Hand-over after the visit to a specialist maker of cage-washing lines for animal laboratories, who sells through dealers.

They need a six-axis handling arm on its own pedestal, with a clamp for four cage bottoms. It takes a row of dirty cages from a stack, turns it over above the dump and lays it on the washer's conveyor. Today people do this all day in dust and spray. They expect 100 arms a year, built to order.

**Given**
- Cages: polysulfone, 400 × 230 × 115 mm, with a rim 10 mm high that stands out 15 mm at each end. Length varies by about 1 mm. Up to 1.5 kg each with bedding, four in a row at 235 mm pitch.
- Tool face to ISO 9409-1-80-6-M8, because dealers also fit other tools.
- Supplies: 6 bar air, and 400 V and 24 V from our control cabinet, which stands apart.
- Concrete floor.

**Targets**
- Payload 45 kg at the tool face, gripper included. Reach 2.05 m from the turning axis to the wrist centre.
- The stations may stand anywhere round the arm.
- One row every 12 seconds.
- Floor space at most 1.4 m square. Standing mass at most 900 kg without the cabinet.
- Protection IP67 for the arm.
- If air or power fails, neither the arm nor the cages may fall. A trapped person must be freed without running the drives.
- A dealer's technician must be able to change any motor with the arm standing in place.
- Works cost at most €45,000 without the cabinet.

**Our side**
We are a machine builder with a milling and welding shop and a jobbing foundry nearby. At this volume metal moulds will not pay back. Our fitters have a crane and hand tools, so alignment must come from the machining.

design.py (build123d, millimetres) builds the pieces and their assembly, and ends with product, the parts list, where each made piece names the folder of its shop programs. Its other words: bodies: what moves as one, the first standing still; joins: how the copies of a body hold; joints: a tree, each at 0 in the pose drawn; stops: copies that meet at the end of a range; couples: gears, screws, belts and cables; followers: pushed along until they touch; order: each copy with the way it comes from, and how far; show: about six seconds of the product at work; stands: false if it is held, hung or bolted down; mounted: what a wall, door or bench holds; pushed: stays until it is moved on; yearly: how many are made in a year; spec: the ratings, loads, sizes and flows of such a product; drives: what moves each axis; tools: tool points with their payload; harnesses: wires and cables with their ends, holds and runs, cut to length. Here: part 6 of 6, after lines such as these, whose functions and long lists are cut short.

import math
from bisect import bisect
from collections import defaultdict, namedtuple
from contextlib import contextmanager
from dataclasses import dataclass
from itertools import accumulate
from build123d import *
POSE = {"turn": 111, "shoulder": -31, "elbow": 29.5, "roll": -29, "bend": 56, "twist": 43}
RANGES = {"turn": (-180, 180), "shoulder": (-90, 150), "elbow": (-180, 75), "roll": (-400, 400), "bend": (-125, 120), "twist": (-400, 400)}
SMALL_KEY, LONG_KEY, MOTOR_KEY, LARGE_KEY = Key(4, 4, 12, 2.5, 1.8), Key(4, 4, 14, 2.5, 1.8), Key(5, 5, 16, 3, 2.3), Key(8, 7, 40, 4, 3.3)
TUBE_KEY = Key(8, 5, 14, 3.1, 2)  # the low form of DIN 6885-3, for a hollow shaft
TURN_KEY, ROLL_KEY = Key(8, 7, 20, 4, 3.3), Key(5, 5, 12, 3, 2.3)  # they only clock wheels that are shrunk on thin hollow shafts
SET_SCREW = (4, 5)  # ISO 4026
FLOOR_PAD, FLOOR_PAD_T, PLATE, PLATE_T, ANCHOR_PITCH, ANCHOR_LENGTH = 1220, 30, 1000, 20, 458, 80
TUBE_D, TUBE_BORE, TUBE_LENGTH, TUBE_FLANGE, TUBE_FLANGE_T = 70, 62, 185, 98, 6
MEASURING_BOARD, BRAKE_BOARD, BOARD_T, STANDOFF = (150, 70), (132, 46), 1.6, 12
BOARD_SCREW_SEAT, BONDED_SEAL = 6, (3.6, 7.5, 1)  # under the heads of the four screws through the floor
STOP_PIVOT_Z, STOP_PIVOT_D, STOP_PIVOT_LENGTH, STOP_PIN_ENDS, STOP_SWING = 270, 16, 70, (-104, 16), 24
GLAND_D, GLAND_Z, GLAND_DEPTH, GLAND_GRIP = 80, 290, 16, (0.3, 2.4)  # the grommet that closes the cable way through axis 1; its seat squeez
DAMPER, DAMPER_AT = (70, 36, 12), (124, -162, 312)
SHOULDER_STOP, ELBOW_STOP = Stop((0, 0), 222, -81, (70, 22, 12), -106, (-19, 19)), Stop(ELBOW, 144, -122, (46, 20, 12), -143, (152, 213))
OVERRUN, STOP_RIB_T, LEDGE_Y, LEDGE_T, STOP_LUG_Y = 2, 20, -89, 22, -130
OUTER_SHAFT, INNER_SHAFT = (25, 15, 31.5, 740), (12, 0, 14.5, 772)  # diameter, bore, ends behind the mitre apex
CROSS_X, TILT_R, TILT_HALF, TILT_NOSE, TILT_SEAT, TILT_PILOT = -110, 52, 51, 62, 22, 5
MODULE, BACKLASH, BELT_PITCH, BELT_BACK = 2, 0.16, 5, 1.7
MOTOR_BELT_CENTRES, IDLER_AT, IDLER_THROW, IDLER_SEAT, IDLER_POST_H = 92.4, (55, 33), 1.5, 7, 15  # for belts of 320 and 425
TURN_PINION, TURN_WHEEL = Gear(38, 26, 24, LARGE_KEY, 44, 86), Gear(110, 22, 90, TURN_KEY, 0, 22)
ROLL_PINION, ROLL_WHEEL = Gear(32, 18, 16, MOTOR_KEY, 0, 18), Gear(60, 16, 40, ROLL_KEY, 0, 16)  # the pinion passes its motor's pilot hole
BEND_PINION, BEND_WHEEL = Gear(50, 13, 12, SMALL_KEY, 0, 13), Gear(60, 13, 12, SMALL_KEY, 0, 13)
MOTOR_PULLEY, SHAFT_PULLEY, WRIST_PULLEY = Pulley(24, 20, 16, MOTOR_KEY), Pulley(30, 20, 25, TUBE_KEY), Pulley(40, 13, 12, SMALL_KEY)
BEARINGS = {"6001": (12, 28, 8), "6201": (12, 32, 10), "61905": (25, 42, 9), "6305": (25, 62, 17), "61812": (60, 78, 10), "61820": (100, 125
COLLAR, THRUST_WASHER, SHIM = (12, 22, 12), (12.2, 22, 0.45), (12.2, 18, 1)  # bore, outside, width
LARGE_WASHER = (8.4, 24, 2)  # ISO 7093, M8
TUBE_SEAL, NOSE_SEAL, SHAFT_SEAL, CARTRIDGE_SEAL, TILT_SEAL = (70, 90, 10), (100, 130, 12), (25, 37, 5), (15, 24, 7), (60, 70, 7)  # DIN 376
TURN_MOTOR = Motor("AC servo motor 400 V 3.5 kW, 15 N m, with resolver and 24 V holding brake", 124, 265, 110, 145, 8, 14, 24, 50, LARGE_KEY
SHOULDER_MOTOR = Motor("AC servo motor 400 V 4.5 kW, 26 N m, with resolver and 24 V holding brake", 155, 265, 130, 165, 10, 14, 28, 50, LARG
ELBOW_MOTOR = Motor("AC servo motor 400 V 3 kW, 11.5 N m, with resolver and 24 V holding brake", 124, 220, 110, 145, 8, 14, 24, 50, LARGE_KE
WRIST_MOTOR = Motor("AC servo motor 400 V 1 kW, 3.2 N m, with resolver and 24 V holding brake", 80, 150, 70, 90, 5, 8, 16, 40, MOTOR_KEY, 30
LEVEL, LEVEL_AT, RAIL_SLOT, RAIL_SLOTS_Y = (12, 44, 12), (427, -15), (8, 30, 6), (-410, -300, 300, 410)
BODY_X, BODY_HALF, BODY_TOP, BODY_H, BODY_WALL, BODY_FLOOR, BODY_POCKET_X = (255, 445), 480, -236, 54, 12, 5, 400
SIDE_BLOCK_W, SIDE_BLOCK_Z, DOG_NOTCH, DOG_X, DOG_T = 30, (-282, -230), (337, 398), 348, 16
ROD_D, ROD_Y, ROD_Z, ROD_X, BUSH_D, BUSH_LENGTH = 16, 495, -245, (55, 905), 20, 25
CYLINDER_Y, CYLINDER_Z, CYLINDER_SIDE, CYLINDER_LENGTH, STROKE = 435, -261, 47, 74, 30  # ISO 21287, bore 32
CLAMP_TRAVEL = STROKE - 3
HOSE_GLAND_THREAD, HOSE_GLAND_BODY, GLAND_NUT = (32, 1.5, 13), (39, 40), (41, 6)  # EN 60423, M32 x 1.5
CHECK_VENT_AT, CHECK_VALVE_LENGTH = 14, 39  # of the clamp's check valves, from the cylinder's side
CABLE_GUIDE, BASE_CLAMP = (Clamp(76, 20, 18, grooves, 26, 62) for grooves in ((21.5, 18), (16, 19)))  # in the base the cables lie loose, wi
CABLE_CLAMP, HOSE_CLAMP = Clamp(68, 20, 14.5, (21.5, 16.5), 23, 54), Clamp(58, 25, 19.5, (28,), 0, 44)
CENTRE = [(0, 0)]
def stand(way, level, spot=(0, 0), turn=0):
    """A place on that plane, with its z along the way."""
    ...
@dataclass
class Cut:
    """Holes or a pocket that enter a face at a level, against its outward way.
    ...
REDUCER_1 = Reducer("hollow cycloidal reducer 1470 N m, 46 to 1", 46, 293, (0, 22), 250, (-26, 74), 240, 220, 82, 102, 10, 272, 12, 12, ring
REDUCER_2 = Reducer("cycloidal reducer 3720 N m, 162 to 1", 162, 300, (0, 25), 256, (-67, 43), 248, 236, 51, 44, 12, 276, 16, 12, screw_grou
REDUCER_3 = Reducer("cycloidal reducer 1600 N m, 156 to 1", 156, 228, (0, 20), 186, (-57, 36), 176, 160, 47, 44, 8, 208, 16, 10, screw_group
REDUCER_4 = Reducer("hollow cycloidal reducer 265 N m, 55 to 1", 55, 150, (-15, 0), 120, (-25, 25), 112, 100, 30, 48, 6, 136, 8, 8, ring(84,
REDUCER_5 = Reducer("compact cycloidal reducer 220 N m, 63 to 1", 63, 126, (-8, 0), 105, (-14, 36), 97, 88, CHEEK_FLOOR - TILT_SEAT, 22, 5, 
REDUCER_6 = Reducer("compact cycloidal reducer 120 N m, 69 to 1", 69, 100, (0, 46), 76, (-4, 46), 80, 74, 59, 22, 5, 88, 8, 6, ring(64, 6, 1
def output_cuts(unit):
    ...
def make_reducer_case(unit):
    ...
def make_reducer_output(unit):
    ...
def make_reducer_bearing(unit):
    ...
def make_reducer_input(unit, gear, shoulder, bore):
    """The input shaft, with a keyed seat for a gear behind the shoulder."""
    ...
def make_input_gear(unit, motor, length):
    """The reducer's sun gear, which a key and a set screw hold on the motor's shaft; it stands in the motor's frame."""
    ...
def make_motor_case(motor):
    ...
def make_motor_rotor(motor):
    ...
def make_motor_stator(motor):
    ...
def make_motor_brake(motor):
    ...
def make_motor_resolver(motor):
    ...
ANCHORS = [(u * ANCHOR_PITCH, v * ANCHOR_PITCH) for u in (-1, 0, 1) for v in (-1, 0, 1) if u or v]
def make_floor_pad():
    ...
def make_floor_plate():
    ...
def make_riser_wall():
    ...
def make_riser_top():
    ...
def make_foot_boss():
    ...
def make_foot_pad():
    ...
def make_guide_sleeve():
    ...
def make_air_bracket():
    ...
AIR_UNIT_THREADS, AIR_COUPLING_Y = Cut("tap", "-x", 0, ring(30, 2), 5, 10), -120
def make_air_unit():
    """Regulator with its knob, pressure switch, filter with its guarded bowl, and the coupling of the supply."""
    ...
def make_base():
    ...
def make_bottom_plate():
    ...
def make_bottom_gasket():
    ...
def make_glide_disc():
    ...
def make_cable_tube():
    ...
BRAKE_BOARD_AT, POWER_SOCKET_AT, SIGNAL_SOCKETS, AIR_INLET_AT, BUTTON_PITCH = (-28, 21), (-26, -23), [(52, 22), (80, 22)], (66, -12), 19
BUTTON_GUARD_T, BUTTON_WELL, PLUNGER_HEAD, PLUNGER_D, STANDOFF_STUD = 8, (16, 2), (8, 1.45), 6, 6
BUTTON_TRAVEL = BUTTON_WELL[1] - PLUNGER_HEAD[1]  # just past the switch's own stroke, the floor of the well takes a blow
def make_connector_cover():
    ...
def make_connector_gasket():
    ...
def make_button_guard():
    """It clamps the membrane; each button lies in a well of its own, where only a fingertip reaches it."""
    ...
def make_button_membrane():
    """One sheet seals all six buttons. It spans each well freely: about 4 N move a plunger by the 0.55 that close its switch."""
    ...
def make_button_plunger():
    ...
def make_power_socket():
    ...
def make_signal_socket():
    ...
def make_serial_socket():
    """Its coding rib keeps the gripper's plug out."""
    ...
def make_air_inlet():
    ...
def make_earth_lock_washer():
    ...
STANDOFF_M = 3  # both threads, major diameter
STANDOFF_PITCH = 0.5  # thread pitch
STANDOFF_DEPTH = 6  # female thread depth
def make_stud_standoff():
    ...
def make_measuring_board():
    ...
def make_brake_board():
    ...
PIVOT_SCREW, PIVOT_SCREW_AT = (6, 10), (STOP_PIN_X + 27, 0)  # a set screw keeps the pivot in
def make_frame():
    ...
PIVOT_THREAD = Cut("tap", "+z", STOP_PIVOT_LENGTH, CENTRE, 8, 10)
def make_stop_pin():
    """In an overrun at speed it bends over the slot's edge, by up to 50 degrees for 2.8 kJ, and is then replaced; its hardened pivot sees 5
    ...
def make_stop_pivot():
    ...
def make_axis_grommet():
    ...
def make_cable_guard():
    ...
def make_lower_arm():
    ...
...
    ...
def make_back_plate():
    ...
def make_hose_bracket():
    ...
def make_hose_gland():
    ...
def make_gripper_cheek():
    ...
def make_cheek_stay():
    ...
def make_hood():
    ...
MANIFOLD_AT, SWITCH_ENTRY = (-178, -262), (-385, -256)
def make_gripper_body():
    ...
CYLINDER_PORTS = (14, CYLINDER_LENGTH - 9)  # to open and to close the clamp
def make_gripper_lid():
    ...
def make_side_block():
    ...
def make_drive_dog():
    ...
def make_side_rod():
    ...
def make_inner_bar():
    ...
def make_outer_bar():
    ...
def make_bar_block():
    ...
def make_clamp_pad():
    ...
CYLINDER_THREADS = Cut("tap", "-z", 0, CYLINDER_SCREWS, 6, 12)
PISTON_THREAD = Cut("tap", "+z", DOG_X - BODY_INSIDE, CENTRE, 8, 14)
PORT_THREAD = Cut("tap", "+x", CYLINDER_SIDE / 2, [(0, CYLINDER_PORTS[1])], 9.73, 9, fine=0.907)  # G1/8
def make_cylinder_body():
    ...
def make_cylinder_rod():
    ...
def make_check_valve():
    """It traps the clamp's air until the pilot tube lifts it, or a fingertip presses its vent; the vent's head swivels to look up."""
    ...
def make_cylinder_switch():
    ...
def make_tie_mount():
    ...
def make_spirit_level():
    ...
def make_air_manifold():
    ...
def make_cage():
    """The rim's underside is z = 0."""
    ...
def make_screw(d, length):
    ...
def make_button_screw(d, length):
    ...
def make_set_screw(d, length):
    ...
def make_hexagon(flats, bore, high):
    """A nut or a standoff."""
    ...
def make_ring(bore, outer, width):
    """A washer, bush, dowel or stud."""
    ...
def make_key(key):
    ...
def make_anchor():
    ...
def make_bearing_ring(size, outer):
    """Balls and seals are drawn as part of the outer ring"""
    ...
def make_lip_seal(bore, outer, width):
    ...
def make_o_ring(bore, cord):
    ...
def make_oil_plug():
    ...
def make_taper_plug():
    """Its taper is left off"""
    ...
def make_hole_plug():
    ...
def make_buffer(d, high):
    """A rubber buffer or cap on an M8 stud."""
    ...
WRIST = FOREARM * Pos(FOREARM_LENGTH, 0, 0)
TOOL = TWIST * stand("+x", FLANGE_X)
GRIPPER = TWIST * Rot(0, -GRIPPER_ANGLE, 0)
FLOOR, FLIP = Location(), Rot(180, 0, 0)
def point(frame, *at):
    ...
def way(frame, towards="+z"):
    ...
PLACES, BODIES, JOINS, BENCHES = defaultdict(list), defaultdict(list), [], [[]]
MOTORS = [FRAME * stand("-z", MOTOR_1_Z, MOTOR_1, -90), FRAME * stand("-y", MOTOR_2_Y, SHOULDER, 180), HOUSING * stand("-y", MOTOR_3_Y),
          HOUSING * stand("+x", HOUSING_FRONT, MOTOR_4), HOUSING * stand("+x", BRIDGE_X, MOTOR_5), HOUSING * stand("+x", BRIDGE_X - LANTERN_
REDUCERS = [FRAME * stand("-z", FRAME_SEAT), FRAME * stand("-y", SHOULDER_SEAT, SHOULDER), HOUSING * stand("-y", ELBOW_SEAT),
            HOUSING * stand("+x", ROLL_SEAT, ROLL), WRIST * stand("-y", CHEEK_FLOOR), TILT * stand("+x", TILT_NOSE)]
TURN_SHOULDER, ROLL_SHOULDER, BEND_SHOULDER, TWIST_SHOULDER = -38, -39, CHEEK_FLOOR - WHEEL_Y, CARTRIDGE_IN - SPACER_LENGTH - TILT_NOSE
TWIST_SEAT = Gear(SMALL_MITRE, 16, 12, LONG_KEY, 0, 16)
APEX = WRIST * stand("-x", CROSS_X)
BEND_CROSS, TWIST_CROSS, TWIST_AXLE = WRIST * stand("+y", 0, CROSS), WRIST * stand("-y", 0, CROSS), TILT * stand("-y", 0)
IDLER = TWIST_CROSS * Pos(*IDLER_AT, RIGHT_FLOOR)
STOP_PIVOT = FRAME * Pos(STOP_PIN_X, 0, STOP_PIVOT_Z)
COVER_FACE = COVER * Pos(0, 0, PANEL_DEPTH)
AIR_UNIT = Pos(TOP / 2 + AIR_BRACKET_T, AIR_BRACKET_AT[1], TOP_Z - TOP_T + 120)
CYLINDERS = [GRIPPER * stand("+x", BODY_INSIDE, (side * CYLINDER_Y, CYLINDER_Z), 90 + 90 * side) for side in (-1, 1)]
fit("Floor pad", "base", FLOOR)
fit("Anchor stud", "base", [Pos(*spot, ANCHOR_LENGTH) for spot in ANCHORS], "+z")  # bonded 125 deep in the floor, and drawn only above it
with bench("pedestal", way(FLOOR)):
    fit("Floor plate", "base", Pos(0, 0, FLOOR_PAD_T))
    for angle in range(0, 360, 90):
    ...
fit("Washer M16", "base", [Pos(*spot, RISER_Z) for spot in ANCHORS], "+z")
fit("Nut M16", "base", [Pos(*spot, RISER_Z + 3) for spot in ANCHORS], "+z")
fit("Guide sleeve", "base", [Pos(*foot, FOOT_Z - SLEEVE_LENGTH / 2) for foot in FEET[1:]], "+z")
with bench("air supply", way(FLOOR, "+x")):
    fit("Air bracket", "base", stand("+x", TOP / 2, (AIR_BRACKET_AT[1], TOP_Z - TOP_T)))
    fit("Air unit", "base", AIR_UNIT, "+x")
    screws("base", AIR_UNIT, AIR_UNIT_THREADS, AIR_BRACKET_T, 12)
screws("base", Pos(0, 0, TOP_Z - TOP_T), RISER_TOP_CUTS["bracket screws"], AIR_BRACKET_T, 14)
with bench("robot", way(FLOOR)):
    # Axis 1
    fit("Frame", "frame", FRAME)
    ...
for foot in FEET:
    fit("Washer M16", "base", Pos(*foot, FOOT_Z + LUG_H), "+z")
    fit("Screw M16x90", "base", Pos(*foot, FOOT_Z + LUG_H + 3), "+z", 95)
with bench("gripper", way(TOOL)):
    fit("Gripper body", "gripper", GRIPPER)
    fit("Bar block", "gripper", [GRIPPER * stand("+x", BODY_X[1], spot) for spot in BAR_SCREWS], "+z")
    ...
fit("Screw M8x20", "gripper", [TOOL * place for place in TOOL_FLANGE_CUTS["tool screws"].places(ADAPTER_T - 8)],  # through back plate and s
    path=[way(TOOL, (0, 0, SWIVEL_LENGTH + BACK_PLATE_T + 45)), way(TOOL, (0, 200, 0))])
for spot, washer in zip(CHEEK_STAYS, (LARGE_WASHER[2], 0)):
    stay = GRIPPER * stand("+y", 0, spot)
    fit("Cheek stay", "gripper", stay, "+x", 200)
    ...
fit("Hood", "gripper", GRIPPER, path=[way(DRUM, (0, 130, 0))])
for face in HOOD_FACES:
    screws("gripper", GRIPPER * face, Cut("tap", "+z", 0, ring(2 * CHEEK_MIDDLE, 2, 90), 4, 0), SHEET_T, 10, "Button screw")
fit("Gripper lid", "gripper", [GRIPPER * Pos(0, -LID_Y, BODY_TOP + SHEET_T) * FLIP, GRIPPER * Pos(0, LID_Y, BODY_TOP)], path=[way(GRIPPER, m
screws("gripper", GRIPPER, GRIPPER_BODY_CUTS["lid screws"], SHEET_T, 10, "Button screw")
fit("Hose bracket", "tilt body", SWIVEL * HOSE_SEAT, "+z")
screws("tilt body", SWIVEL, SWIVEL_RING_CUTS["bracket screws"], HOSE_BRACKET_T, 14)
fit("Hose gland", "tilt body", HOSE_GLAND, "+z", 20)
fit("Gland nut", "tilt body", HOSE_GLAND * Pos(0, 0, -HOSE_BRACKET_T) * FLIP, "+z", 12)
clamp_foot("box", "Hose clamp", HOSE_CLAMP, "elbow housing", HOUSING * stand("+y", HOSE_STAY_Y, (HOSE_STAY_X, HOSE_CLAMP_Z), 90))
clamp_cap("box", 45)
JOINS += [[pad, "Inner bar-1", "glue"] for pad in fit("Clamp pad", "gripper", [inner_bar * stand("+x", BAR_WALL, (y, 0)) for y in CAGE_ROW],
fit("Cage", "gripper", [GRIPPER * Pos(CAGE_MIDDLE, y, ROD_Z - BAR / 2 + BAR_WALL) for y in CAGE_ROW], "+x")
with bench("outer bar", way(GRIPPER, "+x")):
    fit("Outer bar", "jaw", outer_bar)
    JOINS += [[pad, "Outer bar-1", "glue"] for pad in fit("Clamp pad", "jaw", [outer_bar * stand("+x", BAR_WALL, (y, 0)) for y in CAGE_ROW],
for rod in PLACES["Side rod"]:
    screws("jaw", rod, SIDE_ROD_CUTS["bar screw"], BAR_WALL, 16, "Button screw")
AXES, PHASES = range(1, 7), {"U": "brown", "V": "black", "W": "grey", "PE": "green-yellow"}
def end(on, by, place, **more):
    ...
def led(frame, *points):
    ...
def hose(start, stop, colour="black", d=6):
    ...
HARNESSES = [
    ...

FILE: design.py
    *({"name": f"Cylinder hose {2 * k + port + 1}", "after": "Air manifold-1",
       "ends": {"manifold": end("Air manifold-1", "fitting", GRIPPER * stand("+x", BODY_X[0], (MANIFOLD_AT[0] + 16 * side, z))),
                "cylinder": end(f"{('Cylinder body', 'Check valve')[port]}-{k + 1}", "fitting", CYLINDERS[k] * stand("+x", CYLINDER_SIDE / 2 + (14, CHECK_VALVE_LENGTH)[port], (0, CYLINDER_PORTS[port])))},
       "runs": [["manifold", (240, 230, 650, 615)[2 * k + port], *led(GRIPPER, *([(315, -152, z), (342, -100, z), (342, 110, z)] if side > 0 else [(300 + 20 * port, -240, z)])), "cylinder"]],
       "cables": [hose("manifold", "cylinder")]}
      for k, side in enumerate((-1, 1)) for port, z in enumerate((MANIFOLD_AT[1] - 5, MANIFOLD_AT[1] + 5))),
    {"name": "Air supply",
     "ends": {"unit": end("Air unit-1", "fitting", AIR_UNIT * stand("+y", 40, (25, 0))), "inlet": end("Air inlet-1", "fitting", COVER_FACE * Pos(*AIR_INLET_AT, 18))},
     "runs": [["unit", 460, *led(FLOOR, (385, -172, 322), (490, -110, 326), (535, 20, 330)), "inlet"]], "cables": [hose("unit", "inlet", "blue", 8)]},
    {"name": "Air main",
     "ends": {"unit": end("Air unit-1", "fitting", AIR_UNIT * stand("-y", AIR_COUPLING_Y, (25, 0))), "room": {"by": "open", "at": point(AIR_UNIT, 25, 40, -165), "out": way(AIR_UNIT, "-y")}},
     "runs": [["unit", 475, *led(AIR_UNIT, (25, -222, -56), (25, -190, -145), (25, -90, -168)), "room"]], "cables": [hose("unit", "room", "blue", 8)]}]

# ---------------------------------------------------------------- the list of pieces
WHITE, BLACK, DARK = "#e6e6e1 paint", "#1c1d20 paint", "#303138 anodised aluminium"
IRON, CAST_ALLOY, ALLOY, STEEL, STAINLESS = "ductile iron", "aluminium A356", "aluminium 6061-T6", "mild steel S235", "stainless steel 304"
GEAR_STEEL, SHAFT_STEEL, RUBBER = "case-hardening steel 16MnCr5", "alloy steel 42CrMo4", "rubber NBR"
MADE = [
    ("phenolic laminate", "#a8905e plastic", ["Floor pad"]),
    (STEEL, BLACK, ["Floor plate", "Riser wall", "Riser top", "Foot boss", "Air bracket", "Hose bracket"]),
    (STEEL, "#b9743e paint", ["Foot pad"]),
    (STEEL, WHITE, ["Bottom plate", "Cable guard", "Elbow bracket", "Belt cover", "Grommet ring"]),
    (IRON, WHITE, ["Base", "Frame", "Lower arm", "Elbow housing", "Forearm tube", "Tilt body"]),
    (CAST_ALLOY, WHITE, ["Gear case", "Rear cover", "Wrist housing", "Wrist cover"]),
    (CAST_ALLOY, "#20263c paint", ["Connector cover"]),
    (ALLOY, WHITE, ["Motor plate", "Valve shelf"]),
    (ALLOY, "aluminium", ["Motor bridge", "Bridge post", "Motor lantern", "Cable clamp", "Cable guide", "Base clamp", "Adapter", "Drive dog", "Button guard"]),
    (ALLOY, DARK, ["Hose clamp", "Back plate", "Gripper cheek", "Cheek stay", "Gripper body", "Side block", "Bar block"]),
    (GEAR_STEEL, "ground steel", ["Turn wheel", "Turn pinion", "Roll wheel", "Roll pinion", "Bend wheel", "Bend pinion"]),
    (SHAFT_STEEL, "bright steel", ["Forearm spindle", "Tool flange", "Cross shaft", "Pinion shaft", "Cartridge", "Trunnion", "Bearing sleeve", "Cable tube", "Guide sleeve", "Gear spacer", "Idler post"]),
    (STEEL, "bright steel", ["Bearing retainer", "Nut plate"]),
    ("hardened shaft steel", "ground steel", ["Outer shaft", "Inner shaft"]),
    ("phosphor bronze", "bronze", ["Shaft bush"]),
    ("acetal (POM)", "white plastic", ["Glide disc", "Button plunger"]),
    ("structural steel S355", "zinc steel", ["Stop pin"]),
    (STAINLESS, "stainless steel", ["Valve box", "Hose stay", "Torque arm", "Hood", "Gripper lid", "Side rod", "Inner bar", "Outer bar"]),
    (RUBBER, "black rubber", ["Connector gasket", "Bottom gasket", "Rear gasket", "Belt gasket", "Wrist gasket", "Button membrane", "Clamp pad"]),
    ("FR4", "green", ["Measuring board", "Brake board"])]
PIECES = {name: {"folder": name.lower().replace(" ", "_"), "material": material, "finish": finish} for material, finish, names in MADE for name in names}


def bought(piece, name, material=None, finish=None, grams=None, **more):
    PIECES[piece] = {"bought": name, **{word: value for word, value in (("material", material), ("finish", finish), ("grams", grams)) if value}, **more}


def stud(d, pitch, length):
    return [{"male": True, "d": d, "pitch": pitch, "from": [0, 0, 0], "to": [0, 0, -length]}]


for piece in [piece for piece in PLACES if piece not in PIECES]:
    kind, _, size = piece.rpartition(" ")
    if standard := {"Screw": "ISO4762", "Button screw": "ISO7380", "Set screw": "ISO4026", "Nut": "ISO4032", "Washer": "ISO7089", "Dowel": "ISO2338"}.get(kind):
        bought(piece, f"{standard} {size}", finish="zinc steel")
    if kind == "Key":
        bought(piece, f"parallel key DIN6885 A {size}", "steel C45", "bright steel")
for size, sizes in BEARINGS.items():
    for part in ("inner", "outer"):
        bought(f"Bearing {size} {part} ring", "sealed ball bearing {}, {} x {} x {}, clearance C3".format(size, *sizes), "bearing steel", "ground steel")
for name, unit in (("Turn motor", TURN_MOTOR), ("Shoulder motor", SHOULDER_MOTOR), ("Elbow motor", ELBOW_MOTOR), ("Wrist motor", WRIST_MOTOR)):
    for grams, (part, material, finish) in zip(unit.grams, (("case", "aluminium", BLACK if unit is WRIST_MOTOR else WHITE), ("rotor", "steel", "bright steel"), ("stator", "copper", "copper"),
                                                            ("brake", "steel", "blackened steel"), ("resolver", "steel", "brass"))):
        bought(f"{name} {part}", unit.name, material, finish, grams)
for number, unit in enumerate((REDUCER_1, REDUCER_2, REDUCER_3, REDUCER_4, REDUCER_5, REDUCER_6), 1):
    for part, finish, share in (("case", WHITE if number in (2, 3, 5, 6) else "blackened steel", 0.27), ("output", "bright steel", 0.65), ("bearing", "ground steel", 0.024), ("input", "ground steel", 0.02)):
        bought(f"Reducer {number} {part}", unit.name, "bearing steel", finish, round(share * unit.grams))
    if not unit.grip:
        PIECES[f"Reducer {number} output"]["threads"] = output_cuts(unit)["threads"].threads()
bought("Anchor stud", f"ROD M16x{ANCHOR_LENGTH}", finish="zinc steel")
bought("Dowel 16x70", "hardened dowel pin 16 m6 x 70 with puller thread, steel, ISO 8735", "bearing steel", "ground steel", threads=PIVOT_THREAD.threads())
bought("Air unit", "air filter regulator G1/4 with gauge, 10 bar", "aluminium", "#45423f paint", 900, threads=AIR_UNIT_THREADS.threads())
bought("Cable tube seal", "rotary shaft seal 70 x 90 x 10, type A, nbr", "rubber", "black rubber", 55)
bought("Nose seal", "rotary shaft seal 100 x 130 x 12, type A, nbr", "rubber", "black rubber", 120)
bought("Motor O-ring", "ORING 110x3")
bought("Shoulder O-ring", "ORING 130x3")
bought("Cable tube O-ring", "ORING 70x2")
bought("Roll O-ring", "ORING 70x2")
bought("Shaft seal", "rotary shaft seal {} x {} x {}, type A, fkm".format(*SHAFT_SEAL), "rubber", "black rubber", 5)
bought("Cartridge seal", "rotary shaft seal {} x {} x {}, type A, fkm".format(*CARTRIDGE_SEAL), "rubber", "black rubber", 4)
bought("Tilt seal", "rotary shaft seal {} x {} x {}, type A, fkm, stainless spring".format(*TILT_SEAL), "rubber", "black rubber", 14)
bought("Taper plug", "taper screw plug DIN 906 M10x1", "steel", "zinc steel", threads=stud(10, 1, 8))
bought("Oil plug", "screw plug DIN 908 M10x1 with bonded sealing ring", "steel", "zinc steel", threads=stud(10, 1, 8))
bought("Hole plug", "push-in hole plug 12", "rubber", "black rubber")
bought("Stop buffer", "rubber buffer 30 x 28 with M8 stud", "rubber", "black rubber", threads=stud(8, 1.25, 10))
bought("Calibration cap", "threaded protection cap M8", "PA6", "black plastic", threads=stud(8, 1.25, 10))
for piece, damper, grams in (("Damper", DAMPER, 70), ("Shoulder damper", SHOULDER_STOP.damper, 45), ("Elbow damper", ELBOW_STOP.damper, 25)):
    bought(piece, "polyurethane stop buffer {} x {} x {}, 95 Shore A, on a steel sole".format(*damper), "rubber", "black rubber", grams)
bought("Grommet", "slit sealing grommet 54, two ways", "rubber", "black rubber")
bought("Axis grommet", f"slit sealing grommet {GLAND_D}, two ways", "rubber", "black rubber")
bought("Power socket", "heavy-duty socket, size 24 B, six modules, 500 V, 12 contacts of 40 A, 26 of 16 A, leading earth frame", "aluminium", "grey paint", 420)
bought("Signal socket", "M12 panel socket, A-coded, 8 poles, 30 V 2 A", "brass", "nickel", threads=stud(16, 1.5, 10))
bought("Serial socket", "M12 panel socket, B-coded, 5 poles, 60 V 4 A", "brass", "nickel", threads=stud(16, 1.5, 10))
bought("Air inlet", "push-in bulkhead union, 8 to 6 mm tube, 10 bar", "brass", "nickel", threads=stud(16, 1.5, 10))
bought("Earth lock washer", "spring lock washer M5, DIN 127 B, 5.1 x 9.2 x 1.2", "zinc steel", "zinc steel")
bought("Large washer", "large washer M8, ISO 7093, {} x {} x {}".format(*LARGE_WASHER), "stainless steel", "stainless steel")
bought("Bonded seal", "bonded seal M3, {} x {} x {}, nitrile".format(*BONDED_SEAL), "steel", "zinc steel")

bought("Stud standoff", "male-female hexagon standoff M3 x 12 + 6, 5.5 across flats, brass", "brass", "brass", grams=2.67,
       threads=[{"male": True, "d": STANDOFF_M, "pitch": STANDOFF_PITCH, "from": [0, 0, -1.5 * STANDOFF_PITCH], "to": [0, 0, -STANDOFF_STUD]},
                *Cut("tap", "+z", STANDOFF, CENTRE, STANDOFF_M, STANDOFF_DEPTH).threads()])
bought("Standoff", "hexagon standoff M3 x 12", "brass", "nickel", threads=Cut("tap", "+z", STANDOFF, CENTRE, 3, STANDOFF).threads())
bought("Lamp", "signal lamp 24 V 1 W, opal, on an M8 stud", "PC", "#e8e2d8 plastic", 60, threads=stud(8, 1.25, 10))
bought("Needle bearing", "needle bearing HK1210, 12 x 16 x 10", "bearing steel", "ground steel", 5)
for piece, mitre in MITRES.items():
    bought(piece, f"hardened mitre gear, module {MODULE}, {mitre.teeth} teeth, bore {mitre.bore} with keyway {mitre.key.width}", "steel", "blackened steel")
for piece, pulley in PULLEYS.items():
    bought(piece, f"timing pulley HTD 5M, {pulley.teeth} teeth, bore {pulley.bore}, keyway {pulley.key.width}", "steel", "blackened steel")
bought("Motor belt", "timing belt round-tooth 5 mm, 15 wide, endless, 320 long", "rubber", "black rubber", flexible=True)
bought("Wrist belt", "timing belt round-tooth 5 mm, 9 wide, endless, 425 long", "rubber", "black rubber", flexible=True)
bought("Coupling", "metal bellows shaft coupling 10 N m, keyed bores 16 and 12", "aluminium", "aluminium")
bought("Circlip", "spiral retaining ring for a 25 shaft, groove 24", "spring steel", "blackened steel")
bought("Shaft collar", "shaft collar {} x {} x {}".format(*COLLAR), "steel", "blackened steel")
for piece, threads in HUB_THREADS.items():
    PIECES[piece]["threads"] = [thread.threads()[0] for thread in threads]
bought("Thrust washer", "bronze thrust washer {} x {} x {}".format(*THRUST_WASHER), "bronze", "bronze")
bought("Shim ring", "shim ring 12 x 18 x 1, steel, DIN 988", "steel", "bright steel")
bought("Valve terminal", "5/3 double solenoid valve 24 V 2 W, vented in its middle position, on a sub-base with pressure switch, 10 bar", "aluminium", "aluminium", 900, threads=VALVE_THREADS.threads())
for piece, cuts, grams in (("Swivel shaft", SWIVEL_SHAFT_CUTS, 2400), ("Swivel ring", SWIVEL_RING_CUTS, 900)):
    bought(piece, "rotary union with slip ring for a robot flange, 2 air ways 10 bar, 4 signals 24 V 1 A", "aluminium", DARK, grams, threads=[thread for cut in cuts.values() if cut.kind == "tap" for thread in cut.threads()])
bought("Check valve", "piloted check valve G1/8 with hand vent, push-in 6 mm, pilot 4 mm, 10 bar", "brass", "nickel", 45, threads=stud(PORT_THREAD.d, PORT_THREAD.pitch, 8))
bought("Hose gland", "straight conduit gland M32x1.5 for corrugated conduit 28", "PA6", "black plastic", 30, threads=stud(*HOSE_GLAND_THREAD))
bought("Gland nut", "gland lock nut M32x1.5", "PA6", "black plastic", 5, threads=Cut("tap", "-z", 0, CENTRE, HOSE_GLAND_THREAD[0], GLAND_NUT[1], fine=HOSE_GLAND_THREAD[1]).threads())
bought("Air manifold", "air distributor block, two circuits, push-in ports 6 mm, 10 bar", "aluminium", "aluminium", 380)
CYLINDER = f"double-acting air cylinder, bore 32, stroke {STROKE}, with push-in fittings, a 4 mm pilot tube and a 24 V magnetic sensor"
bought("Cylinder body", CYLINDER, "aluminium", "aluminium", 280, threads=CYLINDER_THREADS.threads() + PORT_THREAD.threads())
bought("Cylinder rod", CYLINDER, "stainless steel", "stainless steel", 60, threads=PISTON_THREAD.threads())
bought("Cylinder switch", CYLINDER, "PA6", "black plastic", 5)
bought("Tie mount", "screw-on cable tie mount, M4", "PA6", "black plastic")
bought("Spirit level", "stick-on spirit level {1} x {0} x {2}".format(*LEVEL), "acrylic", "#b4c832 plastic")
bought("Rod bush", "sintered bronze bush 16 x 20 x 25", "bronze", "bronze")
bought("Cage", "polysulfone cage bottom 400 x 230 x 115", "PPSU", "#b9781c plastic", prop=True)


# ---------------------------------------------------------------- joints and drives
def hinge(name, on, moves, place, axis="+z"):
    limits = {"range": [end - POSE[name] for end in RANGES[name]]} if name in RANGES else {}
    return {"name": name, "type": "hinge", "on": on, "moves": moves, "at": point(place), "axis": way(place, axis), **limits}


def couple(follows, drive, ratio, follower, driver, **how):
    return {"follows": follows, "drive": drive, **({"ratio": ratio} if ratio else {}), "between": [follower, driver], **how}


def drive(joint, motor_name, number, rated, peak, speed, **how):
    return {"joint": joint, "by": [f"{motor_name} case-{number}", f"{motor_name} rotor-{number}"], "rated": rated, "peak": peak, "speed": speed, "brake": True, **how}


def pose(*angles):
    return {name: angle - POSE[name] for name, angle in zip(POSE, angles)}


JOINTS = [  # the ranges are the controller's; behind them the stop pin, the dampers and the wrist's fork stop axes 1, 2, 3 and 5
    hinge("turn", "base", "frame", REDUCERS[0], "-z"),
    hinge("shoulder", "frame", "lower arm", REDUCERS[1], "-z"),
    hinge("elbow", "lower arm", "elbow housing", REDUCERS[2], "-z"),
    hinge("roll", "elbow housing", "forearm", REDUCERS[3]),
    hinge("bend", "forearm", "tilt body", WRIST, "+y"),
    hinge("twist", "tilt body", "gripper", TOOL),
    {"name": "clamp", "type": "slide", "on": "gripper", "moves": "jaw", "at": point(GRIPPER, DOG_X, ROD_Y, ROD_Z), "axis": way(GRIPPER, "+x"), "range": [0, CLAMP_TRAVEL]},
    {**hinge("stop pin", "frame", "stop pin", STOP_PIVOT, "+x"), "range": [-STOP_SWING, STOP_SWING], "holds_by": "load"},  # it hangs plumb until the lug pushes it
    *[{"name": f"button {k}", "type": "slide", "on": "base", "moves": f"button {k}", "at": point(place), "axis": way(place, "-z"), "range": [0, BUTTON_TRAVEL], "holds_by": "hand"}
      for k, place in enumerate(PLACES["Button plunger"], 1)],  # the switch springs it back
    *[hinge(name, on, name, place) for name, on, place in (
        ("turn input", "frame", REDUCERS[0]), ("turn rotor", "frame", MOTORS[0]), ("shoulder rotor", "frame", MOTORS[1]), ("elbow rotor", "elbow housing", MOTORS[2]),
        ("roll input", "elbow housing", REDUCERS[3]), ("roll rotor", "elbow housing", MOTORS[3]),
        ("bend input", "forearm", REDUCERS[4]), ("bend cross shaft", "forearm", BEND_CROSS), ("bend shaft", "forearm", APEX), ("bend rotor", "elbow housing", MOTORS[4]),
        ("twist input", "tilt body", REDUCERS[5]), ("twist axle", "tilt body", TWIST_AXLE), ("twist cross shaft", "forearm", TWIST_CROSS), ("twist shaft", "forearm", APEX),
        ("idler", "forearm", IDLER))]]
COUPLES = [  # each wrist train is given for its own axis; what roll and bend add to it is left out
    couple("turn input", "turn", REDUCER_1.ratio, "Reducer 1 input-1", "Reducer 1 case-1", unit=True),
    couple("turn rotor", "turn input", -TURN_WHEEL.teeth / TURN_PINION.teeth, "Turn pinion-1", "Turn wheel-1"),
    couple("shoulder rotor", "shoulder", -REDUCER_2.ratio, "Reducer 2 input-1", "Reducer 2 output-1", unit=True),
    couple("elbow rotor", "elbow", REDUCER_3.ratio, "Reducer 3 input-1", "Reducer 3 case-1", unit=True),
    couple("roll input", "roll", REDUCER_4.ratio, "Reducer 4 input-1", "Reducer 4 output-1", unit=True),
    couple("roll rotor", "roll input", -ROLL_WHEEL.teeth / ROLL_PINION.teeth, "Roll pinion-1", "Roll wheel-1"),
    couple("bend input", "bend", -REDUCER_5.ratio, "Reducer 5 input-1", "Reducer 5 output-1", unit=True),
    couple("bend cross shaft", "bend input", BEND_WHEEL.teeth / BEND_PINION.teeth, "Bend pinion-1", "Bend wheel-1"),
    couple("bend shaft", "bend cross shaft", -1, "Shaft mitre gear-1", "Large mitre gear-1"),
    couple("bend rotor", "bend shaft", None, "Motor pulley-1", "Shaft pulley-1", belt="Motor belt-1"),
    couple("twist input", "twist", REDUCER_6.ratio, "Reducer 6 input-1", "Reducer 6 output-1", unit=True),
    couple("twist axle", "twist input", -1, "Small mitre gear-4", "Small mitre gear-2"),
    couple("twist cross shaft", "twist axle", None, "Wrist pulley-1", "Wrist pulley-2", belt="Wrist belt-1"),
    couple("idler", "twist axle", None, "Bearing 6201 outer ring-1", "Wrist pulley-2", belt="Wrist belt-1", crossed=True),  # it runs on the belt's back
    couple("twist shaft", "twist cross shaft", -1, "Small mitre gear-1", "Small mitre gear-3")]
DRIVES = [  # rated: the lesser of the reducer's rating and of motor x ratio x 0.87; 0.8 to 0.73 through the longer trains of the wrist
    drive("turn", "Turn motor", 1, 1470, 3600, 175),
    drive("shoulder", "Shoulder motor", 1, 3660, 7300, 175),
    drive("elbow", "Elbow motor", 1, 1560, 3600, 175),
    drive("roll", "Wrist motor", 1, 260, 600, 250),
    drive("bend", "Wrist motor", 2, 220, 500, 250, **{"with": "roll"}),
    drive("twist", "Wrist motor", 3, 120, 280, 360, **{"with": "roll"}),  # its motor turns with bend too
    {"joint": "clamp", "by": ["Cylinder body-1", "Cylinder rod-1"], "rated": 750, "peak": 830, "speed": 100}]  # two cylinders at 6 bar

if __name__ == "__main__":
    def placed(piece, solid):
        return [place * solid for place in PLACES[piece]]

    assembly = Compound(children=[
        *placed("Floor pad", make_floor_pad()),  # Floor pad
        *placed("Anchor stud", make_anchor()),  # Anchor stud
        *placed("Floor plate", make_floor_plate()),  # Floor plate
        *placed("Riser wall", make_riser_wall()),  # Riser wall
        *placed("Riser top", make_riser_top()),  # Riser top
        *placed("Foot boss", make_foot_boss()),  # Foot boss
        *placed("Foot pad", make_foot_pad()),  # Foot pad
        *placed("Guide sleeve", make_guide_sleeve()),  # Guide sleeve
        *placed("Air bracket", make_air_bracket()),  # Air bracket
        *placed("Air unit", make_air_unit()),  # Air unit
        *placed("Frame", make_frame()),  # Frame
        *placed("Cable tube seal", make_lip_seal(*TUBE_SEAL)),  # Cable tube seal
        *placed("Reducer 1 case", make_reducer_case(REDUCER_1)),  # Reducer 1 case
        *placed("Reducer 1 output", make_reducer_output(REDUCER_1)),  # Reducer 1 output
        *placed("Reducer 1 bearing", make_reducer_bearing(REDUCER_1)),  # Reducer 1 bearing
        *placed("Reducer 1 input", make_reducer_input(REDUCER_1, TURN_WHEEL, TURN_SHOULDER, TUBE_D + 3)),  # Reducer 1 input
        *placed("Turn wheel", make_gear(TURN_WHEEL)),  # Turn wheel
        *placed("Stop pin", make_stop_pin()),  # Stop pin
        *placed("Base", make_base()),  # Base
        *placed("Cable tube O-ring", make_o_ring(TUBE_D, 2)),  # Cable tube O-ring
        *placed("Cable tube", make_cable_tube()),  # Cable tube
        *placed("Stop buffer", make_buffer(30, 28)),  # Stop buffer
        *placed("Calibration cap", make_buffer(24, 9)),  # Calibration cap
        *placed("Turn motor case", make_motor_case(TURN_MOTOR)),  # Turn motor case
        *placed("Turn motor rotor", make_motor_rotor(TURN_MOTOR)),  # Turn motor rotor
        *placed("Turn motor stator", make_motor_stator(TURN_MOTOR)),  # Turn motor stator
        *placed("Turn motor brake", make_motor_brake(TURN_MOTOR)),  # Turn motor brake
        *placed("Turn motor resolver", make_motor_resolver(TURN_MOTOR)),  # Turn motor resolver
        *placed("Turn pinion", make_gear(TURN_PINION)),  # Turn pinion
        *placed("Motor O-ring", make_o_ring(TURN_MOTOR.pilot, 3)),  # Motor O-ring
        *placed("Oil plug", make_oil_plug()),  # Oil plug
        *placed("Taper plug", make_taper_plug()),  # Taper plug
        *placed("Reducer 2 case", make_reducer_case(REDUCER_2)),  # Reducer 2 case
        *placed("Reducer 2 output", make_reducer_output(REDUCER_2)),  # Reducer 2 output
        *placed("Reducer 2 bearing", make_reducer_bearing(REDUCER_2)),  # Reducer 2 bearing
        *placed("Shoulder motor case", make_motor_case(SHOULDER_MOTOR)),  # Shoulder motor case
        *placed("Shoulder motor rotor", make_motor_rotor(SHOULDER_MOTOR)),  # Shoulder motor rotor
        *placed("Shoulder motor stator", make_motor_stator(SHOULDER_MOTOR)),  # Shoulder motor stator
        *placed("Shoulder motor brake", make_motor_brake(SHOULDER_MOTOR)),  # Shoulder motor brake
        *placed("Shoulder motor resolver", make_motor_resolver(SHOULDER_MOTOR)),  # Shoulder motor resolver
        *placed("Reducer 2 input", make_input_gear(REDUCER_2, SHOULDER_MOTOR, 120)),  # Reducer 2 input
        *placed("Shoulder O-ring", make_o_ring(SHOULDER_MOTOR.pilot, 3)),  # Shoulder O-ring
        *placed("Cable guard", make_cable_guard()),  # Cable guard
        *placed("Lower arm", make_lower_arm()),  # Lower arm
        *placed("Damper", make_damper(DAMPER)),  # Damper
        *placed("Shoulder damper", make_damper(SHOULDER_STOP.damper)),  # Shoulder damper
        *placed("Elbow damper", make_damper(ELBOW_STOP.damper)),  # Elbow damper
        *placed("Hole plug", make_hole_plug()),  # Hole plug
        *placed("Elbow housing", make_elbow_housing()),  # Elbow housing
        *placed("Reducer 3 case", make_reducer_case(REDUCER_3)),  # Reducer 3 case
        *placed("Reducer 3 output", make_reducer_output(REDUCER_3)),  # Reducer 3 output
        *placed("Reducer 3 bearing", make_reducer_bearing(REDUCER_3)),  # Reducer 3 bearing
        *placed("Grommet", make_grommet()),  # Grommet
        *placed("Grommet ring", make_grommet_ring()),  # Grommet ring
        *placed("Belt gasket", make_belt_gasket()),  # Belt gasket
        *placed("Belt cover", make_belt_cover()),  # Belt cover
        *placed("Axis grommet", make_axis_grommet()),  # Axis grommet
        *placed("Elbow motor case", make_motor_case(ELBOW_MOTOR)),  # Elbow motor case
        *placed("Elbow motor rotor", make_motor_rotor(ELBOW_MOTOR)),  # Elbow motor rotor
        *placed("Elbow motor stator", make_motor_stator(ELBOW_MOTOR)),  # Elbow motor stator
        *placed("Elbow motor brake", make_motor_brake(ELBOW_MOTOR)),  # Elbow motor brake
        *placed("Elbow motor resolver", make_motor_resolver(ELBOW_MOTOR)),  # Elbow motor resolver
        *placed("Reducer 3 input", make_input_gear(REDUCER_3, ELBOW_MOTOR, 160)),  # Reducer 3 input
        *placed("Gear case", make_gear_case()),  # Gear case
        *placed("Forearm spindle", make_forearm_spindle()),  # Forearm spindle
        *placed("Bearing 61820 inner ring", make_bearing_ring("61820", outer=False)),  # Bearing 61820 inner ring
        *placed("Bearing 61820 outer ring", make_bearing_ring("61820", outer=True)),  # Bearing 61820 outer ring
        *placed("Nose seal", make_lip_seal(*NOSE_SEAL)),  # Nose seal
        *placed("Shaft seal", make_lip_seal(*SHAFT_SEAL)),  # Shaft seal
        *placed("Forearm tube", make_forearm_tube()),  # Forearm tube
        *placed("Reducer 4 case", make_reducer_case(REDUCER_4)),  # Reducer 4 case
        *placed("Reducer 4 output", make_reducer_output(REDUCER_4)),  # Reducer 4 output
        *placed("Reducer 4 bearing", make_reducer_bearing(REDUCER_4)),  # Reducer 4 bearing
        *placed("Reducer 4 input", make_reducer_input(REDUCER_4, ROLL_WHEEL, ROLL_SHOULDER, OUTER_SHAFT[0] + 3)),  # Reducer 4 input
        *placed("Roll wheel", make_gear(ROLL_WHEEL)),  # Roll wheel
        *placed("Wrist housing", make_wrist_housing()),  # Wrist housing
        *placed("Outer shaft", make_outer_shaft()),  # Outer shaft
        *placed("Needle bearing", make_ring(12.04, 16, 10)),  # Needle bearing
        *placed("Circlip", make_circlip()),  # Circlip
        *placed("Shaft bush", make_shaft_bush()),  # Shaft bush
        *placed("Bearing retainer", make_bearing_retainer()),  # Bearing retainer
        *placed("Bearing sleeve", make_bearing_sleeve()),  # Bearing sleeve
        *placed("Bearing 6305 inner ring", make_bearing_ring("6305", outer=False)),  # Bearing 6305 inner ring
        *placed("Bearing 6305 outer ring", make_bearing_ring("6305", outer=True)),  # Bearing 6305 outer ring
        *placed("Shaft mitre gear", make_mitre_gear(MITRES["Shaft mitre gear"])),  # Shaft mitre gear
        *placed("Inner shaft", make_inner_shaft()),  # Inner shaft
        *placed("Small mitre gear", make_mitre_gear(MITRES["Small mitre gear"])),  # Small mitre gear
        *placed("Thrust washer", make_thrust_washer()),  # Thrust washer
        *placed("Tilt body", make_tilt_body()),  # Tilt body
        *placed("Reducer 6 case", make_reducer_case(REDUCER_6)),  # Reducer 6 case
        *placed("Reducer 6 output", make_reducer_output(REDUCER_6)),  # Reducer 6 output
        *placed("Reducer 6 bearing", make_reducer_bearing(REDUCER_6)),  # Reducer 6 bearing
        *placed("Reducer 6 input", make_reducer_input(REDUCER_6, TWIST_SEAT, TWIST_SHOULDER, 0)),  # Reducer 6 input
        *placed("Tool flange", make_tool_flange()),  # Tool flange
        *placed("Reducer 5 case", make_reducer_case(REDUCER_5)),  # Reducer 5 case
        *placed("Reducer 5 output", make_reducer_output(REDUCER_5)),  # Reducer 5 output
        *placed("Reducer 5 bearing", make_reducer_bearing(REDUCER_5)),  # Reducer 5 bearing
        *placed("Reducer 5 input", make_reducer_input(REDUCER_5, BEND_WHEEL, BEND_SHOULDER, 0)),  # Reducer 5 input
        *placed("Cartridge", make_cartridge()),  # Cartridge
        *placed("Cartridge seal", make_lip_seal(*CARTRIDGE_SEAL)),  # Cartridge seal
        *placed("Cross shaft", make_cross_shaft()),  # Cross shaft
        *placed("Pinion shaft", make_pinion_shaft()),  # Pinion shaft
        *placed("Bearing 6001 inner ring", make_bearing_ring("6001", outer=False)),  # Bearing 6001 inner ring
        *placed("Bearing 6001 outer ring", make_bearing_ring("6001", outer=True)),  # Bearing 6001 outer ring
        *placed("Gear spacer", make_gear_spacer()),  # Gear spacer
        *placed("Shim ring", make_ring(*SHIM)),  # Shim ring
        *placed("Large mitre gear", make_mitre_gear(MITRES["Large mitre gear"])),  # Large mitre gear
        *placed("Bend wheel", make_gear(BEND_WHEEL)),  # Bend wheel
        *placed("Bend pinion", make_gear(BEND_PINION)),  # Bend pinion
        *placed("Wrist pulley", make_pulley(WRIST_PULLEY)),  # Wrist pulley
        *placed("Bearing 61812 inner ring", make_bearing_ring("61812", outer=False)),  # Bearing 61812 inner ring
        *placed("Bearing 61812 outer ring", make_bearing_ring("61812", outer=True)),  # Bearing 61812 outer ring
        *placed("Trunnion", make_trunnion()),  # Trunnion
        *placed("Tilt seal", make_lip_seal(*TILT_SEAL)),  # Tilt seal
        *placed("Idler post", make_idler_post()),  # Idler post
        *placed("Bearing 6201 inner ring", make_bearing_ring("6201", outer=False)),  # Bearing 6201 inner ring
        *placed("Bearing 6201 outer ring", make_bearing_ring("6201", outer=True)),  # Bearing 6201 outer ring
        *placed("Wrist belt", make_belt(WRIST_PULLEY, WRIST_PULLEY, -CROSS_X, 9, IDLER_AT)),  # Wrist belt
        *placed("Wrist gasket", make_wrist_gasket()),  # Wrist gasket
        *placed("Wrist cover", make_wrist_cover()),  # Wrist cover
        *placed("Wrist motor case", make_motor_case(WRIST_MOTOR)),  # Wrist motor case
        *placed("Wrist motor rotor", make_motor_rotor(WRIST_MOTOR)),  # Wrist motor rotor
        *placed("Wrist motor stator", make_motor_stator(WRIST_MOTOR)),  # Wrist motor stator
        *placed("Wrist motor brake", make_motor_brake(WRIST_MOTOR)),  # Wrist motor brake
        *placed("Wrist motor resolver", make_motor_resolver(WRIST_MOTOR)),  # Wrist motor resolver
        *placed("Motor plate", make_motor_plate()),  # Motor plate
        *placed("Roll pinion", make_gear(ROLL_PINION)),  # Roll pinion
        *placed("Roll O-ring", make_o_ring(WRIST_MOTOR.pilot, 2)),  # Roll O-ring
        *placed("Bearing 61905 inner ring", make_bearing_ring("61905", outer=False)),  # Bearing 61905 inner ring
        *placed("Bearing 61905 outer ring", make_bearing_ring("61905", outer=True)),  # Bearing 61905 outer ring
        *placed("Shaft pulley", make_pulley(SHAFT_PULLEY)),  # Shaft pulley
        *placed("Shaft collar", make_shaft_collar()),  # Shaft collar
        *placed("Bridge post", make_bridge_post()),  # Bridge post
        *placed("Motor bridge", make_motor_bridge()),  # Motor bridge
        *placed("Nut plate", make_nut_plate()),  # Nut plate
        *placed("Motor pulley", make_pulley(MOTOR_PULLEY)),  # Motor pulley
        *placed("Motor belt", make_belt(MOTOR_PULLEY, SHAFT_PULLEY, MOTOR_BELT_CENTRES, 15)),  # Motor belt
        *placed("Coupling", make_coupling()),  # Coupling
        *placed("Motor lantern", make_motor_lantern()),  # Motor lantern
        *placed("Valve shelf", make_valve_shelf()),  # Valve shelf
        *placed("Valve box", make_valve_box()),  # Valve box
        *placed("Valve terminal", make_valve_terminal()),  # Valve terminal
        *placed("Hose clamp", make_clamp_half(HOSE_CLAMP)),  # Hose clamp
        *placed("Lamp", make_lamp()),  # Lamp
        *placed("Elbow bracket", make_elbow_bracket()),  # Elbow bracket
        *placed("Measuring board", make_measuring_board()),  # Measuring board
        *placed("Standoff", make_hexagon(5.5, 3, STANDOFF)),  # Standoff
        *placed("Base clamp", make_clamp_half(BASE_CLAMP)),  # Base clamp
        *placed("Cable guide", make_clamp_half(CABLE_GUIDE)),  # Cable guide
        *placed("Cable clamp", make_clamp_half(CABLE_CLAMP)),  # Cable clamp
        *placed("Earth lock washer", make_earth_lock_washer()),  # Earth lock washer
        *placed("Connector gasket", make_connector_gasket()),  # Connector gasket
        *placed("Connector cover", make_connector_cover()),  # Connector cover
        *placed("Power socket", make_power_socket()),  # Power socket
        *placed("Signal socket", make_signal_socket()),  # Signal socket
        *placed("Serial socket", make_serial_socket()),  # Serial socket
        *placed("Air inlet", make_air_inlet()),  # Air inlet
        *placed("Button plunger", make_button_plunger()),  # Button plunger
        *placed("Button membrane", make_button_membrane()),  # Button membrane
        *placed("Stud standoff", make_stud_standoff()),  # Stud standoff
        *placed("Bonded seal", make_ring(*BONDED_SEAL)),  # Bonded seal
        *placed("Button guard", make_button_guard()),  # Button guard
        *placed("Brake board", make_brake_board()),  # Brake board
        *placed("Bottom plate", make_bottom_plate()),  # Bottom plate
        *placed("Bottom gasket", make_bottom_gasket()),  # Bottom gasket
        *placed("Glide disc", make_glide_disc()),  # Glide disc
        *placed("Rear gasket", make_rear_gasket()),  # Rear gasket
        *placed("Rear cover", make_rear_cover()),  # Rear cover
        *placed("Adapter", make_adapter()),  # Adapter
        *placed("Gripper body", make_gripper_body()),  # Gripper body
        *placed("Bar block", make_bar_block()),  # Bar block
        *placed("Side block", make_side_block()),  # Side block
        *placed("Rod bush", make_ring(ROD_D + 0.08, BUSH_D, BUSH_LENGTH)),  # Rod bush
        *placed("Cylinder body", make_cylinder_body()),  # Cylinder body
        *placed("Cylinder rod", make_cylinder_rod()),  # Cylinder rod
        *placed("Cylinder switch", make_cylinder_switch()),  # Cylinder switch
        *placed("Inner bar", make_inner_bar()),  # Inner bar
        *placed("Drive dog", make_drive_dog()),  # Drive dog
        *placed("Side rod", make_side_rod()),  # Side rod
        *placed("Air manifold", make_air_manifold()),  # Air manifold
        *placed("Back plate", make_back_plate()),  # Back plate
        *placed("Swivel shaft", make_swivel_shaft()),  # Swivel shaft
        *placed("Gripper cheek", make_gripper_cheek()),  # Gripper cheek
        *placed("Swivel ring", make_swivel_ring()),  # Swivel ring
        *placed("Tie mount", make_tie_mount()),  # Tie mount
        *placed("Spirit level", make_spirit_level()),  # Spirit level

        *placed("Cheek stay", make_cheek_stay()),  # Cheek stay
        *placed("Large washer", make_ring(*LARGE_WASHER)),  # Large washer
        *placed("Hood", make_hood()),  # Hood
        *placed("Hose bracket", make_hose_bracket()),  # Hose bracket
        *placed("Hose stay", make_hose_stay()),  # Hose stay
        *placed("Torque arm", make_torque_arm()),  # Torque arm
        *placed("Hose gland", make_hose_gland()),  # Hose gland
        *placed("Gland nut", make_hexagon(GLAND_NUT[0], HOSE_GLAND_THREAD[0], GLAND_NUT[1])),  # Gland nut
        *placed("Check valve", make_check_valve()),  # Check valve
        *placed("Gripper lid", make_gripper_lid()),  # Gripper lid
        *placed("Clamp pad", make_clamp_pad()),  # Clamp pad
        *placed("Cage", make_cage()),  # Cage
        *placed("Outer bar", make_outer_bar()),  # Outer bar
        *placed("Button screw M4x10", make_button_screw(4, 10)),  # Button screw M4x10
        *placed("Button screw M5x12", make_button_screw(5, 12)),  # Button screw M5x12
        *placed("Button screw M6x12", make_button_screw(6, 12)),  # Button screw M6x12
        *placed("Button screw M8x16", make_button_screw(8, 16)),  # Button screw M8x16
        *placed("Button screw M8x25", make_button_screw(8, 25)),  # Button screw M8x25
        *placed("Button screw M8x30", make_button_screw(8, 30)),  # Button screw M8x30
        *placed("Dowel 5x32", make_ring(0, 5, 32)),  # Dowel 5x32
        *placed("Dowel 8x16", make_ring(0, 8, 16)),  # Dowel 8x16
        *placed("Dowel 8x28", make_ring(0, 8, 28)),  # Dowel 8x28
        *placed("Dowel 16x70", make_stop_pivot()),  # Dowel 16x70
        *placed("Key 4x4x12", make_key(SMALL_KEY)),  # Key 4x4x12
        *placed("Key 4x4x14", make_key(LONG_KEY)),  # Key 4x4x14
        *placed("Key 5x5x12", make_key(ROLL_KEY)),  # Key 5x5x12
        *placed("Key 5x5x16", make_key(MOTOR_KEY)),  # Key 5x5x16
        *placed("Key 8x5x14", make_key(TUBE_KEY)),  # Key 8x5x14
        *placed("Key 8x7x20", make_key(TURN_KEY)),  # Key 8x7x20
        *placed("Key 8x7x40", make_key(LARGE_KEY)),  # Key 8x7x40
        *placed("Nut M16", make_hexagon(24, 16, 14.8)),  # Nut M16
        *placed("Screw M3x6", make_screw(3, 6)),  # Screw M3x6
        *placed("Screw M3x12", make_screw(3, 12)),  # Screw M3x12
        *placed("Screw M4x10", make_screw(4, 10)),  # Screw M4x10
        *placed("Screw M4x12", make_screw(4, 12)),  # Screw M4x12
        *placed("Screw M4x16", make_screw(4, 16)),  # Screw M4x16
        *placed("Screw M5x10", make_screw(5, 10)),  # Screw M5x10
        *placed("Screw M5x12", make_screw(5, 12)),  # Screw M5x12
        *placed("Screw M5x14", make_screw(5, 14)),  # Screw M5x14
        *placed("Screw M5x18", make_screw(5, 18)),  # Screw M5x18
        *placed("Screw M5x20", make_screw(5, 20)),  # Screw M5x20
        *placed("Screw M5x25", make_screw(5, 25)),  # Screw M5x25
        *placed("Screw M5x40", make_screw(5, 40)),  # Screw M5x40
        *placed("Screw M5x60", make_screw(5, 60)),  # Screw M5x60
        *placed("Screw M5x80", make_screw(5, 80)),  # Screw M5x80
        *placed("Screw M6x12", make_screw(6, 12)),  # Screw M6x12
        *placed("Screw M6x14", make_screw(6, 14)),  # Screw M6x14
        *placed("Screw M6x18", make_screw(6, 18)),  # Screw M6x18
        *placed("Screw M6x20", make_screw(6, 20)),  # Screw M6x20
        *placed("Screw M6x25", make_screw(6, 25)),  # Screw M6x25
        *placed("Screw M6x30", make_screw(6, 30)),  # Screw M6x30
        *placed("Screw M6x35", make_screw(6, 35)),  # Screw M6x35
        *placed("Screw M6x40", make_screw(6, 40)),  # Screw M6x40
        *placed("Screw M6x45", make_screw(6, 45)),  # Screw M6x45
        *placed("Screw M6x65", make_screw(6, 65)),  # Screw M6x65
        *placed("Screw M8x20", make_screw(8, 20)),  # Screw M8x20
        *placed("Screw M8x25", make_screw(8, 25)),  # Screw M8x25
        *placed("Screw M8x30", make_screw(8, 30)),  # Screw M8x30
        *placed("Screw M8x35", make_screw(8, 35)),  # Screw M8x35
        *placed("Screw M8x40", make_screw(8, 40)),  # Screw M8x40
        *placed("Screw M8x60", make_screw(8, 60)),  # Screw M8x60
        *placed("Screw M8x70", make_screw(8, 70)),  # Screw M8x70
        *placed("Screw M10x25", make_screw(10, 25)),  # Screw M10x25
        *placed("Screw M10x40", make_screw(10, 40)),  # Screw M10x40
        *placed("Screw M10x45", make_screw(10, 45)),  # Screw M10x45
        *placed("Screw M12x40", make_screw(12, 40)),  # Screw M12x40
        *placed("Screw M12x45", make_screw(12, 45)),  # Screw M12x45
        *placed("Screw M12x55", make_screw(12, 55)),  # Screw M12x55
        *placed("Screw M16x90", make_screw(16, 90)),  # Screw M16x90
        *placed("Set screw M4x5", make_set_screw(*SET_SCREW)),  # Set screw M4x5
        *placed("Set screw M6x10", make_set_screw(*PIVOT_SCREW)),  # Set screw M6x10
        *placed("Washer M16", make_ring(17, 30, 3)),  # Washer M16
    ])

product = {
    "name": "Six-axis cage handling arm, 45 kg, 2.05 m",
    "yearly": 100,  # arms with this gripper and pedestal, built to order
    "pieces": PIECES,
    "bodies": dict(BODIES),
    "joins": JOINS,
    "joints": JOINTS,
    "couples": COUPLES,
    "drives": DRIVES,
    "stops": [{"joint": "clamp", "at": 0, "between": ["Clamp pad-5", "Cage-4"]}, {"joint": "clamp", "at": CLAMP_TRAVEL, "between": ["Cylinder rod-1", "Cylinder body-1"]},
              *({"joint": f"button {k}", "at": at, "between": [f"Button plunger-{k}", stop]} for k in AXES for at, stop in ((0, "Button membrane-1"), (BUTTON_TRAVEL, "Connector cover-1"))),
              *({"joint": "stop pin", "at": side * STOP_SWING, "between": ["Stop pin-1", "Frame-1"]} for side in (-1, 1)),
              *({"joint": joint, "at": RANGES[joint][side > 0] + side * OVERRUN - POSE[joint], "between": pair} for joint, side, *pair in (
                  ("shoulder", -1, "Shoulder damper-1", "Frame-1"), ("shoulder", 1, "Shoulder damper-2", "Frame-1"),
                  ("elbow", 1, "Elbow damper-1", "Elbow housing-1"), ("elbow", -1, "Elbow damper-2", "Elbow housing-1")))],
    "followers": [{"joint": "stop pin", "between": ["Stop pin-1", "Base-1"], "pushed": True}],  # its weight swings it back
    "tools": [{"on": "Tool flange-1", "at": point(TOOL), "payload_kg": 45}],
    "harnesses": HARNESSES,
    "order": BENCHES[0],
    "show": [{"move": pose(115, 23, 44, 42, -28, -19), "seconds": 1.5},  # down to the stack
             {"move": {"clamp": CLAMP_TRAVEL}, "seconds": 0.3},
             {"move": {"clamp": 0}, "seconds": 0.3},
             {"move": pose(90, -20, 15, 0, 50, 0), "seconds": 1.2},  # lift the row
             {"move": pose(-5, -5, 0, 0, -40, 180), "seconds": 1.8},  # turn it over above the dump
             {"move": pose(-80, 20, 35, 0, -100, 180), "seconds": 1.5},  # lay it on the conveyor
             {"move": pose(*POSE.values()), "seconds": 2}],
    "stands": False,
    "mounted": ["Floor pad-1", *[f"Anchor stud-{k + 1}" for k in range(len(ANCHORS))]],
    "spec": {"grams": 805000,  # the arm's 425 kg, and an estimated 350 kg of pedestal and 30 kg of gripper
             "loads": [{"on": "Tool flange-1", "newtons": 440, "way": [0, 0, -1]}],
             "ip": 67}}
